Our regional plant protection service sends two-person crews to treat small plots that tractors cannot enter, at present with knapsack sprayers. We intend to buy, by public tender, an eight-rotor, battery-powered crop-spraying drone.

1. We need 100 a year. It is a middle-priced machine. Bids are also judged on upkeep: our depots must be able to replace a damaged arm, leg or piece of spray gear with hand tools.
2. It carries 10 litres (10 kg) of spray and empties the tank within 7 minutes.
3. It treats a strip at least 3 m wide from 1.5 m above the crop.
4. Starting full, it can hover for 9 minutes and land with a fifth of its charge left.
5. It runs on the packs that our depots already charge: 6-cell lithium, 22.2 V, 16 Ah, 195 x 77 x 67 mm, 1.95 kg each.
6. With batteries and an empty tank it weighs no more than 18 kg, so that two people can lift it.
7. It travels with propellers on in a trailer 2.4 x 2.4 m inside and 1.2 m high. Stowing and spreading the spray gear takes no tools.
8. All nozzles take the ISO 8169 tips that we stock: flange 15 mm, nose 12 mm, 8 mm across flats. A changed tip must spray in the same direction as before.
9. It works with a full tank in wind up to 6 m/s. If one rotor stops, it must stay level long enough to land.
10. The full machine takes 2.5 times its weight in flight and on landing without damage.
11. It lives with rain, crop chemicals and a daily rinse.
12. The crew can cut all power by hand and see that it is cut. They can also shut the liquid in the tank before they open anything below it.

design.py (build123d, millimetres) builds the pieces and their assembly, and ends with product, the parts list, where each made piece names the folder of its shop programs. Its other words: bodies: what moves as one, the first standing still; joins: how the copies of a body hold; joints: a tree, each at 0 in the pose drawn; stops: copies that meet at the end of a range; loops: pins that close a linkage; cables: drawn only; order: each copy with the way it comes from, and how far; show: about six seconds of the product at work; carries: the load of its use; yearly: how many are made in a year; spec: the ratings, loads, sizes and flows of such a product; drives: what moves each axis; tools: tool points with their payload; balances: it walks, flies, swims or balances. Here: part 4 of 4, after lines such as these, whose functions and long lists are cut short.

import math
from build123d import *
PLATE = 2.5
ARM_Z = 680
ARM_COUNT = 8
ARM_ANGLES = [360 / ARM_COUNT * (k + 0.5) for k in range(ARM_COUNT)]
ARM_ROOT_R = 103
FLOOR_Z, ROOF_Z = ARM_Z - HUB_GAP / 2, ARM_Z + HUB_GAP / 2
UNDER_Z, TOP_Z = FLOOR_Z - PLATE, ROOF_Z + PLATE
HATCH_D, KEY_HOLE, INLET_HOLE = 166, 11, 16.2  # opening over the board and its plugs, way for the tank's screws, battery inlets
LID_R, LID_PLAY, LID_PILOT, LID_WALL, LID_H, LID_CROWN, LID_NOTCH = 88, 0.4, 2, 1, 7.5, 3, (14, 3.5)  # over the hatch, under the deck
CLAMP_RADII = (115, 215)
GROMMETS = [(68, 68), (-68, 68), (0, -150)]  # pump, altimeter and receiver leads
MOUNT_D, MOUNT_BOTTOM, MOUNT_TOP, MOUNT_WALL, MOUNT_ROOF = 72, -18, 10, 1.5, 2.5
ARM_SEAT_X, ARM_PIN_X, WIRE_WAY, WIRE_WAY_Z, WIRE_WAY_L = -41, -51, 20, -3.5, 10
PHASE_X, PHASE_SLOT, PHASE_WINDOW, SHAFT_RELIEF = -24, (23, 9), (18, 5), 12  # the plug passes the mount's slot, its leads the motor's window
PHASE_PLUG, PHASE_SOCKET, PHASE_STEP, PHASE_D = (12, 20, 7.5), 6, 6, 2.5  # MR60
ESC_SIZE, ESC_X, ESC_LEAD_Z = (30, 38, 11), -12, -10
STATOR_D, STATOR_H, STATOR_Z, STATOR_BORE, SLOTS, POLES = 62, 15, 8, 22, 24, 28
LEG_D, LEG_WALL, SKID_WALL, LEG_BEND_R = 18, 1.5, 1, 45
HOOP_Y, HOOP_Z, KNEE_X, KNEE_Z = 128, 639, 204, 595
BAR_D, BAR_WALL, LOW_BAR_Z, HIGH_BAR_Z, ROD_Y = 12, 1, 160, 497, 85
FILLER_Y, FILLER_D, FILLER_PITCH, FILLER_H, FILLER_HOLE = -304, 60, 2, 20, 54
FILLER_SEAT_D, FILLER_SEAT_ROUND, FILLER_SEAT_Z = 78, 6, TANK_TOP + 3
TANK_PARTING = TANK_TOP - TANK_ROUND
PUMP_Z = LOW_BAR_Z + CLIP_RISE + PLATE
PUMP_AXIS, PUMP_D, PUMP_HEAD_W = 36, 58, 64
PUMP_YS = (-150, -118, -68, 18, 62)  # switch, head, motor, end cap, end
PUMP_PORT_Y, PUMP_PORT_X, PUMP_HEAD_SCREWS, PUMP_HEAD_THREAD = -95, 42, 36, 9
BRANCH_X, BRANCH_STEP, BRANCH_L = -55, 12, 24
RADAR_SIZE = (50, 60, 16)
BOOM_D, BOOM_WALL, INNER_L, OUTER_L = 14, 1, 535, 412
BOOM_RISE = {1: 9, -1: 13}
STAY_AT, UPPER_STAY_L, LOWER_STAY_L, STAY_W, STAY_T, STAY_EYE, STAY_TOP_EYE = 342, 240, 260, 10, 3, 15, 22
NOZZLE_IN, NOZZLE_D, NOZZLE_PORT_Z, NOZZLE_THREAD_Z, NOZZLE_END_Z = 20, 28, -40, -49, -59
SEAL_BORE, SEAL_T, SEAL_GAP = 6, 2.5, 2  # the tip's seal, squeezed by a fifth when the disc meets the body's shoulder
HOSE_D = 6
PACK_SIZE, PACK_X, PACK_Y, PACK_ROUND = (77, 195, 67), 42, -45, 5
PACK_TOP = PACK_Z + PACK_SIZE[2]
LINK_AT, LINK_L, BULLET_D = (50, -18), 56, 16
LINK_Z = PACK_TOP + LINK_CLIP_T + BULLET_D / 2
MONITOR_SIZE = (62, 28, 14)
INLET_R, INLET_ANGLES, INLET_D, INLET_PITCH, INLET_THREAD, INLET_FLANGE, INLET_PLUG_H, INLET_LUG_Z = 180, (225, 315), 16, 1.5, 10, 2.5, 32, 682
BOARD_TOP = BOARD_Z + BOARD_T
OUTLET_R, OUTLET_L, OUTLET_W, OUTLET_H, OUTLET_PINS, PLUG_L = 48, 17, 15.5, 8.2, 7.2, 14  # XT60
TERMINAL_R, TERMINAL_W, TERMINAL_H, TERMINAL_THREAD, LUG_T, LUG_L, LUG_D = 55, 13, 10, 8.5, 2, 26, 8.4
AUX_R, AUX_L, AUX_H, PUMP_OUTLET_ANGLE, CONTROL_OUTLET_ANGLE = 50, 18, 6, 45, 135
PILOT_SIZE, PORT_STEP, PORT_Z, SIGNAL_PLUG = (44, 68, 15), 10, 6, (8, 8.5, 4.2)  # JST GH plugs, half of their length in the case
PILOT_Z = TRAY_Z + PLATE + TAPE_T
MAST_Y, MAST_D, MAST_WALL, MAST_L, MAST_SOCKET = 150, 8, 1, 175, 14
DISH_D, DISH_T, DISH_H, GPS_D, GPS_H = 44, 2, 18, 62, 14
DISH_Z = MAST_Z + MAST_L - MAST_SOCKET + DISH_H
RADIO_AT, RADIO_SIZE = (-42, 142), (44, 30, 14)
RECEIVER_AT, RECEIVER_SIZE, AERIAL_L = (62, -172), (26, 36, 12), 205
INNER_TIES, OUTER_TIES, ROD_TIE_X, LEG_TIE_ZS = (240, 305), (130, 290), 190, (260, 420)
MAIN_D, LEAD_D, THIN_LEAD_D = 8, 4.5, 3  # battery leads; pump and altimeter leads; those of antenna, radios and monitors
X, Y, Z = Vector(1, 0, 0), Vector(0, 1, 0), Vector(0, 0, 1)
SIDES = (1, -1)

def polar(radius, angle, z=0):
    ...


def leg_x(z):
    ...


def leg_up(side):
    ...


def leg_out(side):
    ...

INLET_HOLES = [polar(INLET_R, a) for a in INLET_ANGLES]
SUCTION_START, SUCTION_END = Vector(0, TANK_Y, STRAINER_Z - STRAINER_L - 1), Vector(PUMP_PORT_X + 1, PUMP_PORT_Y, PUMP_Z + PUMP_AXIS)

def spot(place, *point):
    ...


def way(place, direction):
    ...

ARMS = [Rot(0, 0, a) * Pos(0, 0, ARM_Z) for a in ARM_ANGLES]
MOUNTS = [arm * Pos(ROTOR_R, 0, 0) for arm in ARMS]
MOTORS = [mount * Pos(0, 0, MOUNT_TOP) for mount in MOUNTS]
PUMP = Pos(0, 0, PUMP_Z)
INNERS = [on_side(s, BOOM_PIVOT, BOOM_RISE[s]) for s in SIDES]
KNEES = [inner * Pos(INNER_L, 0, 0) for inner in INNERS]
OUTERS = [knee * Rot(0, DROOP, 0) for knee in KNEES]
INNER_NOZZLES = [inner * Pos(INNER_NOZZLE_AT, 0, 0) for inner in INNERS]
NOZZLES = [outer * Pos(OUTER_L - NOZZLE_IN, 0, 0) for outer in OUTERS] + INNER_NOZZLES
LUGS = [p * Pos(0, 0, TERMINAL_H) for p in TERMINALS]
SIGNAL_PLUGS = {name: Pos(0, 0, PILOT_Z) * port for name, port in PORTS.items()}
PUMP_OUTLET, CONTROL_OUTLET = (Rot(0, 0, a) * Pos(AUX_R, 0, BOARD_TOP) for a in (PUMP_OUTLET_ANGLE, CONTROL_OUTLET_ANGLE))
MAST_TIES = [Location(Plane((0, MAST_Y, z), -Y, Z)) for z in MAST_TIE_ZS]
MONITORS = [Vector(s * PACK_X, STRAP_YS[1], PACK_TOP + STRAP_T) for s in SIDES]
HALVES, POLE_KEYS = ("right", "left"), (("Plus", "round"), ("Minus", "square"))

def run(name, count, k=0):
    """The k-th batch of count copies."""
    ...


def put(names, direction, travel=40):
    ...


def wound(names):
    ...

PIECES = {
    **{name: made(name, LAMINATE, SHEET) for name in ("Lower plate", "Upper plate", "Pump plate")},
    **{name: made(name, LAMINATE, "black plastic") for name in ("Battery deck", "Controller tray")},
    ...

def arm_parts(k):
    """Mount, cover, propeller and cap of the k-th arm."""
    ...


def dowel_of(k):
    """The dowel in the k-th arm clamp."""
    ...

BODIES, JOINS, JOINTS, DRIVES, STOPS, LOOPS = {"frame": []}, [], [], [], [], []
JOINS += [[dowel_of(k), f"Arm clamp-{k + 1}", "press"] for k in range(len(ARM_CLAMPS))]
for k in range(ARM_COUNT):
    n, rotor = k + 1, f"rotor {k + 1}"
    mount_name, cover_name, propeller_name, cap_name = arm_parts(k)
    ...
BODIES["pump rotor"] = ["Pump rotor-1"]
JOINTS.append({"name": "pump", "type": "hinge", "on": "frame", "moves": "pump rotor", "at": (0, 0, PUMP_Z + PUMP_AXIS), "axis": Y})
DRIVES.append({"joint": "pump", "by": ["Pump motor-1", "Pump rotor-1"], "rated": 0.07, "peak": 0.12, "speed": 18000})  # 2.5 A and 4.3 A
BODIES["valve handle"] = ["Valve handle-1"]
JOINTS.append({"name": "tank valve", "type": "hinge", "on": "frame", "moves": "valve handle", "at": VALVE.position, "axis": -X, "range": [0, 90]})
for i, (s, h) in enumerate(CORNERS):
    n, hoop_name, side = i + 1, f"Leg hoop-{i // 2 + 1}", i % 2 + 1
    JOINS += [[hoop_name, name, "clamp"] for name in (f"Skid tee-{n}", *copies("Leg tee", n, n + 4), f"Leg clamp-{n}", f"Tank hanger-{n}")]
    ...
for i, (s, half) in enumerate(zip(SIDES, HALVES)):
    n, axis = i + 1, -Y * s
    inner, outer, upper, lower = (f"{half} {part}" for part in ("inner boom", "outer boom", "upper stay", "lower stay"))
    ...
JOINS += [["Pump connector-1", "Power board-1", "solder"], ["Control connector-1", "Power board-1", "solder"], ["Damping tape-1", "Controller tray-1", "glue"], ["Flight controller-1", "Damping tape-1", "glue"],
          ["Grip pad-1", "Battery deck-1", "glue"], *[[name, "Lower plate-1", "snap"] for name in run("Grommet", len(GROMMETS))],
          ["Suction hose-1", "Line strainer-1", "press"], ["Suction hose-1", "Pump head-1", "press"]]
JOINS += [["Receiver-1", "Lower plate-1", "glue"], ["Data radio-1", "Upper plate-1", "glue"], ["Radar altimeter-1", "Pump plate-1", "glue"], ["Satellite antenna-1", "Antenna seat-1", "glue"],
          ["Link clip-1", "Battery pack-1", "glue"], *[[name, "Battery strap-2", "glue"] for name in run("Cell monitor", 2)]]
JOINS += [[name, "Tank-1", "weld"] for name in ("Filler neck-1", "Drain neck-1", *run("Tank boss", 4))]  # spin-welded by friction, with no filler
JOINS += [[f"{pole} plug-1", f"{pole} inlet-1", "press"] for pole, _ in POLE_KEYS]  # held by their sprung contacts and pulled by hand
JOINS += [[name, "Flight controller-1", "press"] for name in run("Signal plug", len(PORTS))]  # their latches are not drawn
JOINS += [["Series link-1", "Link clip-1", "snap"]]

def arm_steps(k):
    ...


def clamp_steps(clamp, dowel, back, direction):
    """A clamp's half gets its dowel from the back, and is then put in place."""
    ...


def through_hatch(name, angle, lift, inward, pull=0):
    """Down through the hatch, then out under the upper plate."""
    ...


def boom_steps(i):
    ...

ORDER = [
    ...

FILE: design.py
    {"group": "airframe", "steps": [
        {"put": ["Lower plate-1"]}, put(run("Grommet", len(GROMMETS)), Z, 15), put(run("Hub spacer", ARM_COUNT + 2), Z, 10), put(run("Spacer screw", 2 * ARM_COUNT + 2)[ARM_COUNT:], -Z, 15),
        *[step for n in range(1, 5) for step in clamp_steps(f"Leg clamp-{n}", f"Leg dowel-{n}", Z, -Z)], put(run("Leg bolt", 8), Z, 15),
        put(run("Board screw", 4), -Z, 20), put(run("Board spacer", 4), Z, 20),
        *[step for k in range(2 * ARM_COUNT) for step in clamp_steps(f"Arm clamp-{k + 1}", dowel_of(k), -Z, Z)],
        *[step for k in range(ARM_COUNT) for step in ({"group": f"arm {k + 1}", "steps": arm_steps(k)}, put(f"@arm {k + 1}", Z))],
        *[step for k in range(2 * ARM_COUNT, 4 * ARM_COUNT) for step in clamp_steps(f"Arm clamp-{k + 1}", dowel_of(k), Z, Z)],
        {"group": "hub roof", "steps": [{"put": ["Upper plate-1"]}, put(run("Deck post", 4), Z, 10), put(run("Deck screw", 4), -Z, 15), put("Mast foot-1", Z, 10), put(run("Foot screw", 3), -Z, 15),
                                        put(["Plus inlet-1", "Minus inlet-1"], Z, 30), put(run("Inlet nut", 2), -Z, 30)]},
        put("@hub roof", Z), put(run("Clamp bolt", 4 * ARM_COUNT), Z, 60), put(run("Clamp nut", 4 * ARM_COUNT), -Z, 60), put(run("Spacer screw", ARM_COUNT), Z, 15)]},
    put("@airframe", Z),
    *[step for n in range(4) for step in (put(f"Tank hanger-{n + 1}", -Z, 20), put(run("Hanger screw", 2, n), -Z, 25))],
    {"group": "tank", "steps": [{"put": ["Tank-1"]}, put("Filler neck-1", Z, 10), put("Drain neck-1", -Z, 10), put(run("Tank boss", 4), Z, 20), put("Tank outlet-1", -Z),
                                put(["Tank valve-1", "Valve handle-1"], -Z, 15), put("Line strainer-1", -Z, 15), put(["Filler cap-1", "Vent valve-1"], Z, 25)]},
    {"put": ["@tank"], "path": [-Z * 10, -Y * 450]}, put(run("Tank screw", 4), Z, 90), put("Receiver-1", -Z, 20),
    {"put": ["Suction hose-1"], "in_place": "threaded"}, {"put": run("Hose clip", 2), "in_place": "opened"},  # the clips go on the hose first, and the hose is bent onto its barbs
    {"group": "board", "steps": [{"put": ["Power board-1"]}, put([*run("Arm outlet", ARM_COUNT), *run("Power terminal", 2), "Pump connector-1", "Control connector-1"], Z, 15)]},
    put("@board", Z, 60), put(run("Board post", 4), Z, 15),
    put(run("Cable lug", 2), Z), put(run("Terminal screw", 2), Z), put(run("Terminal boot", 2), Z),
    *[through_hatch(f"Arm plug-{k + 1}", angle, 16, 30, pull=9) for k, angle in enumerate(ARM_ANGLES)],
    put("Controller tray-1", Z, 20), put(run("Tray screw", 4), Z, 15), put("Damping tape-1", Z, 10), put("Flight controller-1", Z, 20),
    *[put(f"Signal plug-{k + 1}", way(p, X), 8) for k, p in enumerate(SIGNAL_PLUGS.values())], put("Hatch lid-1", Z, 15), put(run("Lid screw", 2), Z, 15),
    put("Mast-1", Z, 20), put("Antenna seat-1", Z, 20), put(run("Mast screw", 2), X, 10), put("Satellite antenna-1", Z, 10), put("Data radio-1", Z, 20),
    put("Battery deck-1", Z, 20), put("Grip pad-1", Z, 10), put("Pack cradle-1", Z, 10), put(run("Cradle screw", 4), Z, 20),
    *boom_steps(0), *boom_steps(1), wound([*run("Boom tie", 8), *run("Rod tie", 2), *run("Leg tie", 4), *run("Mast tie", 2)]),
    put(run("Battery pack", 2), Z, 20), wound(run("Battery strap", 2)), put(run("Cell monitor", 2), Z, 15), put(["Plus plug-1", "Minus plug-1"], Z, 20), put("Link clip-1", Z, 10), put("Series link-1", Z, 20),
    put([arm_parts(k)[2] for k in range(ARM_COUNT)], Z, 20), put([arm_parts(k)[3] for k in range(ARM_COUNT)], Z, 15), put(run("Propeller screw", 4 * ARM_COUNT), Z, 20),
]


# ---- Cables and hoses, hidden runs ----
# 44.4 V, 74 A in hover, 110 A at the motors' rated torque, 240 A for seconds at their peak: two 6S packs, joined by the series link, through the 200 A bullet inlets and 6 AWG mains to the board's 250 A terminals.
#   Pulling the link isolates everything. No fuse is common to the rotors, and nothing cuts the packs off in flight; the flight controller lands on low voltage.
#   Each pack: a balance lead to its monitor, which warns of a weak or hot cell. Its two main leads turn back side by side, so that they put under 4 uT into the compass's level axes in hover.
#   Each speed controller: a 40 A fuse and an XT60 outlet on the board, and a 14 AWG pair inside its arm (9 A in hover, 30 A peak); a signal lead from the flight controller, on which it also reports
#   its current for the compass's compensation; three phase leads with a keyed plug. The leads have slack to lower the cover 20 mm, which brings the plug out of the bay.
# 12 V, 5 A: step-down converter on the lacquered board, fused before and behind. Pump, 2.5 A and 4.3 A peak: the board's transistor ramps it up and sets its speed on the flight controller's pulses; two-core lead down the far right leg.
# 5 V, 1.2 A: fused step-down converter on the board, with battery sense and pump signal in the four-core control lead to the flight controller.
#   Satellite antenna, data radio, receiver and radar altimeter: one lead each, with a keyed plug in the flight controller. Disarming by radio stops the rotors and the pump.
# Liquid: shut-off valve, 100 mesh strainer, suction hose, pump, branch, and on each side a 6 mm hose to the inner nozzle and on, under the knee, to the outer one.
#   The four tips take 1.6 l/min at 3 bar; the pump's bypass takes the rest of its 2.5 l/min.
RED, DARK = "#e0403c rubber", "black rubber"


def cable(d, finish, *points):
    return {"d": d, "finish": finish, "through": [[body, Vector(point), Vector(direction).normalized()] for body, point, direction in points]}


def fixed(point, direction):
    return "frame", point, direction


def on(body, place, point, direction=X):
    return body, spot(place, *point), way(place, Vector(direction))


def bent(radius, *corners, place=Pos()):
    """The points of a lead on the frame that runs from corner to corner, with bends of that radius."""
    corners = [spot(place, p) for p in corners]
    ways = [(b - a).normalized() for a, b in zip(corners, corners[1:])]
    points = [fixed(corners[0], ways[0])]
    for corner, before, after in zip(corners[1:], ways, ways[1:]):
        half = math.radians(before.get_angle(after) / 2)
        back, inward = radius * math.tan(half), (after - before).normalized() * radius * (1 / math.cos(half) - 1)
        points += [fixed(corner - before * back, before), fixed(corner + inward, before + after), fixed(corner + after * back, after)]
    points.append(fixed(corners[-1], ways[-1]))
    return [p for k, p in enumerate(points) if k == 0 or (p[1] - points[k - 1][1]).length > 0.1]


def plug_end(name, inward=False):
    """Where a lead leaves its plug in the flight controller, or arrives at it."""
    return on("frame", SIGNAL_PLUGS[name], (SIGNAL_PLUG[0] / 2, 0, 0), -X if inward else X)

def arm_cables(k):
    arm, mount, low, esc = ARMS[k], MOUNTS[k], BOARD_TOP + OUTLET_H / 2 - ARM_Z, ESC_X - ESC_SIZE[0] / 2
    waves = lambda y: [*[on("frame", arm, (250 + 50 * j, y, 9 if j % 2 else -9)) for j in range(11)], on("frame", mount, (ARM_PIN_X, y, ESC_LEAD_Z)), on("frame", mount, (esc, y, ESC_LEAD_Z))]
    power = [cable(3.5, colour, on("frame", arm, (OUTLET_R + OUTLET_L + PLUG_L, y, low)), on("frame", arm, (CLAMP_RADII[0], y, low)), *waves(y)) for colour, y in ((RED, OUTLET_PINS / 2), (DARK, -OUTLET_PINS / 2))]
    signal = cable(2.5, "white rubber", plug_end(f"arm {k + 1}"), on("frame", arm, (68, 0, PILOT_Z + PORT_Z - ARM_Z)), on("frame", arm, (ARM_ROOT_R, 0, 6)), *waves(0))
    plug_x, plug_z, turn = esc + ESC_SIZE[0] + PHASE_PLUG[0], MOUNT_BOTTOM + ESC_SIZE[2] / 2, 3 * PHASE_D
    loop = [(PHASE_X, MOUNT_TOP + STATOR_Z), (PHASE_X, plug_z + 2 * turn), (plug_x + turn, plug_z + 2 * turn), (plug_x + turn, plug_z), (plug_x, plug_z)]
    phases = [cable(PHASE_D, DARK, *bent(turn, *[(x, j * PHASE_STEP, z) for x, z in loop], place=mount)) for j in (-1, 0, 1)]
    return [*power, signal, *phases]


def down_the_leg(s):
    """From under a grommet, over the tank and down a far leg to the top of the cross rod."""
    x, y = GROMMETS[0]
    beside = lambda z, gap: fixed(Vector(s * leg_x(z), HOOP_Y, z) - leg_out(s) * (LEG_D / 2 + LEAD_D / 2 + gap), -leg_up(s))
    rod_z = LOW_BAR_Z + BAR_D / 2 + LEAD_D / 2 + 1.5
    return [fixed((s * x, y, UNDER_Z - 8), -Z), fixed((s * 105, 62, 620), (s, -0.1, -0.2)), fixed((s * 178, 84, 590), (s * 0.5, 0.5, -0.7)), beside(HIGH_BAR_Z, 5),
            *[beside(z, 0.3) for z in LEG_TIE_ZS[::-1]], fixed((s * 230, 104, 200), (-s * 0.4, -0.5, -0.8)), fixed((s * ROD_TIE_X, ROD_Y, rod_z), -X * s), fixed((s * 120, ROD_Y, rod_z), -X * s)]


def boom_hoses(i):
    s, inner, outer = SIDES[i], f"{HALVES[i]} inner boom", f"{HALVES[i]} outer boom"
    under, rod_y = -(BOOM_D + HOSE_D) / 2 - 0.3, ROD_Y - (BAR_D + HOSE_D) / 2 - 0.3
    start = Vector(BRANCH_X, PUMP_PORT_Y + BRANCH_L, PUMP_Z + PUMP_AXIS + s * BRANCH_STEP / 2)
    round_pump = [fixed((BRANCH_X, 40, start.Z), Y), fixed((-15, rod_y + 2, 200), (1, 0, -0.15)), fixed((100, rod_y, LOW_BAR_Z), X)] if s > 0 else [fixed((BRANCH_X, 10, 190), (0, 1, -0.3)), fixed((-105, rod_y, LOW_BAR_Z), -X)]
    feed = cable(HOSE_D, DARK, fixed(start, Y), *round_pump, fixed((s * ROD_TIE_X, rod_y, LOW_BAR_Z), X * s), fixed((s * 228, 52, 138), (s * 0.5, -0.6, -0.6)), fixed((s * 285, 12, 104), (s, -0.3, 0)),
                 on(inner, INNERS[i], (95, 0, under - 4)), on(inner, INNERS[i], (185, 0, under - 12)), *[on(inner, INNERS[i], (x, 0, under)) for x in INNER_TIES],
                 on(inner, INNERS[i], (STAY_AT, 0, under - 6), (1, 0, -0.3)), on(inner, INNER_NOZZLES[i], (-22, 0, NOZZLE_PORT_Z)))
    onward = cable(HOSE_D, DARK, on(inner, INNER_NOZZLES[i], (22, 0, NOZZLE_PORT_Z)), on(inner, KNEES[i], (-5, 0, -100)),
                   *[on(outer, OUTERS[i], (x, 0, under)) for x in OUTER_TIES], on(outer, NOZZLES[i], (-22, 0, NOZZLE_PORT_Z)))
    return [feed, onward]


def pack_leads():
    """From the outer far corner of each pack, one lead to its inlet and one, above it, to the link."""
    y, z, turn, plug_z, leads = PACK_Y + PACK_SIZE[1] / 2, PACK_TOP - 22, 3 * MAIN_D, TOP_Z + INLET_FLANGE + INLET_PLUG_H, []
    to_link = {-1: [(-122, 6, LINK_Z), (-50, 6, LINK_Z), (-5, LINK_AT[1], LINK_Z)], 1: [(138, LINK_AT[1], LINK_Z)]}
    for s, inlet, colours in zip((-1, 1), INLET_HOLES, ((RED, DARK), (DARK, RED))):
        out = lambda height: [(s * 68, y, height), (s * 68, y + turn + 2, height), (to_link[s][0][0], y + turn + 2, height)]
        leads += [cable(MAIN_D, colours[0], *bent(turn, *out(z), inlet + Z * z, inlet + Z * plug_z)),
                  cable(MAIN_D, colours[1], *bent(turn, *out(z + MAIN_D + 1), *to_link[s], (LINK_AT[0] + s * LINK_L / 2, LINK_AT[1], LINK_Z)))]
    right, left = (p + Vector(20, MONITOR_SIZE[1] / 2, MONITOR_SIZE[2] / 2) for p in MONITORS)
    return [*leads, cable(THIN_LEAD_D, DARK, *bent(10, (14, y, z), (14, y + 16, z), (14, y + 50, z + 48), (right.X, y + 50, z + 48), right + Y * 20, right)),
            cable(THIN_LEAD_D, DARK, *bent(10, (-56, y, z + 12), (-56, y + 14, z + 12), (left.X, y + 14, left.Z), left))]


PORT_LEVEL, ON_PLATE = PILOT_Z + PORT_Z, TOP_Z + THIN_LEAD_D / 2 + 0.2
CABLES = [
    *pack_leads(),
    *[cable(MAIN_D, colour, on("frame", p, (LUG_L, 0, LUG_D / 2 - 0.2)), fixed(polar(INLET_R - INLET_D / 2 + 1, a, INLET_LUG_Z), polar(1, a))) for colour, p, a in zip((RED, DARK), LUGS, INLET_ANGLES)],
    *[lead for k in range(ARM_COUNT) for lead in arm_cables(k)],
    cable(THIN_LEAD_D, "white rubber", *bent(10, (AUX_L, 0, AUX_H / 2), (AUX_L + 11, 0, AUX_H / 2), (AUX_L + 11, 6, PORT_LEVEL - BOARD_TOP), (0, 14, PORT_LEVEL - BOARD_TOP), place=CONTROL_OUTLET), plug_end("control", inward=True)),
    cable(LEAD_D, DARK, *bent(3 * LEAD_D, spot(PUMP_OUTLET, AUX_L, 0, AUX_H / 2), (*GROMMETS[0], BOARD_TOP + AUX_H / 2), (*GROMMETS[0], UNDER_Z - 8))[:-1], *down_the_leg(1),
          fixed((PUMP_D / 2 - 1, PUMP_YS[3] + 22, PUMP_Z + PUMP_AXIS), -X)),
    cable(LEAD_D, DARK, plug_end("altimeter"), fixed((-50, 44, PORT_LEVEL), (-0.7, 0.7, -0.1)), fixed((*GROMMETS[1], PORT_LEVEL - 26), -Z), *down_the_leg(-1),
          fixed((-RADAR_SIZE[0] / 2, 15, PUMP_Z - PLATE - 8), X)),
    cable(THIN_LEAD_D, DARK, fixed((0, MAST_Y - GPS_D / 2 + 5, DISH_Z), -Z), *[on("frame", p, ((MAST_D + THIN_LEAD_D) / 2 + 0.3, 0, 0), -Z) for p in MAST_TIES[::-1]],
          *[fixed((3, y, ON_PLATE), -Y) for y in (MAST_Y - 45, HATCH_D / 2 - 5)], plug_end("antenna", inward=True)),
    cable(THIN_LEAD_D, DARK, *bent(10, (RADIO_AT[0], RADIO_AT[1] - RADIO_SIZE[1] / 2, ON_PLATE + 1), (RADIO_AT[0], LID_R + 15, ON_PLATE), (-3, LID_R + 15, ON_PLATE), (-3, HATCH_D / 2 - 5, ON_PLATE)), plug_end("radio", inward=True)),
    cable(THIN_LEAD_D, DARK, fixed((RECEIVER_AT[0] - RECEIVER_SIZE[0] / 2, RECEIVER_AT[1], UNDER_Z - 6), -X), fixed((15, -157, UNDER_Z - 18), (-0.9, 0.43, 0)), fixed((*GROMMETS[2], UNDER_Z - 2), Z), fixed((*GROMMETS[2], FLOOR_Z + 3), Z),
          fixed((0, -130, ARM_Z), (0, 1, 0.3)), fixed((0, -80, ARM_Z + 12), (0, 1, 0.25)), plug_end("receiver", inward=True)),
    *boom_hoses(0), *boom_hoses(1),
]

FLOWS = [
    {"of": "water", "bar": 0, "in": (0, FILLER_Y, FILLER_SEAT_Z + FILLER_H - 6), "out": SUCTION_END + X * 5, "open": {"tank valve": 0}, "shut": {"tank valve": 90}, "bore": 1},
    {"of": "water", "bar": 3, "in": spot(PUMP, PUMP_PORT_X + 14, PUMP_PORT_Y, PUMP_AXIS), "out": spot(PUMP, BRANCH_X, PUMP_PORT_Y + BRANCH_L - 2, PUMP_AXIS + BRANCH_STEP / 2), "bore": 3},
    *[{"of": "water", "bar": 3, "in": spot(p, -20, 0, NOZZLE_PORT_Z), "out": spot(p, 0, 0, NOZZLE_END_Z - SEAL_GAP - 8), "bore": 0.8} for p in NOZZLES],
]

spin = lambda turns: {f"rotor {k + 1}": 360 * turns * (-1 if k % 2 else 1) for k in range(ARM_COUNT)}
boom_at = lambda rise, knee: {name: value for s, half in zip(SIDES, HALVES) for name, value in ((f"{half} boom", rise - BOOM_RISE[s]), (f"{half} knee", knee))}

product = {
    "name": "Eight-rotor crop spraying drone",
    "yearly": 100,
    "pieces": PIECES,
    "bodies": BODIES,
    "joins": JOINS,
    "joints": JOINTS,
    "stops": STOPS,
    "loops": LOOPS,
    "drives": DRIVES,
    "tools": [{"on": "Tank-1", "at": (0, -6, TANK_PARTING - 28), "payload_kg": 10}],
    "balances": True,  # it flies, and stands on its skids without power
    "carries": [{"on": ["Tank-1"], "newtons": 100}],
    "cables": CABLES,
    "order": ORDER,
    "show": [
        {"move": boom_at(86, 42), "seconds": 1.5},
        {"move": boom_at(BOOM_RISE[1], 0), "seconds": 1.5},
        {"move": spin(2), "seconds": 1},
        {"move": {**spin(10), "pump": 3600}, "seconds": 2.5, "steady": True},
    ],
    "spec": {"grams": 14000, "volts": 44.4, "watts": 3300, "flows": FLOWS,
             "loads": [{"on": "Motor mount-1", "newtons": 58, "way": Z, "at": MOTORS[0].position}]},  # one rotor's full thrust
}
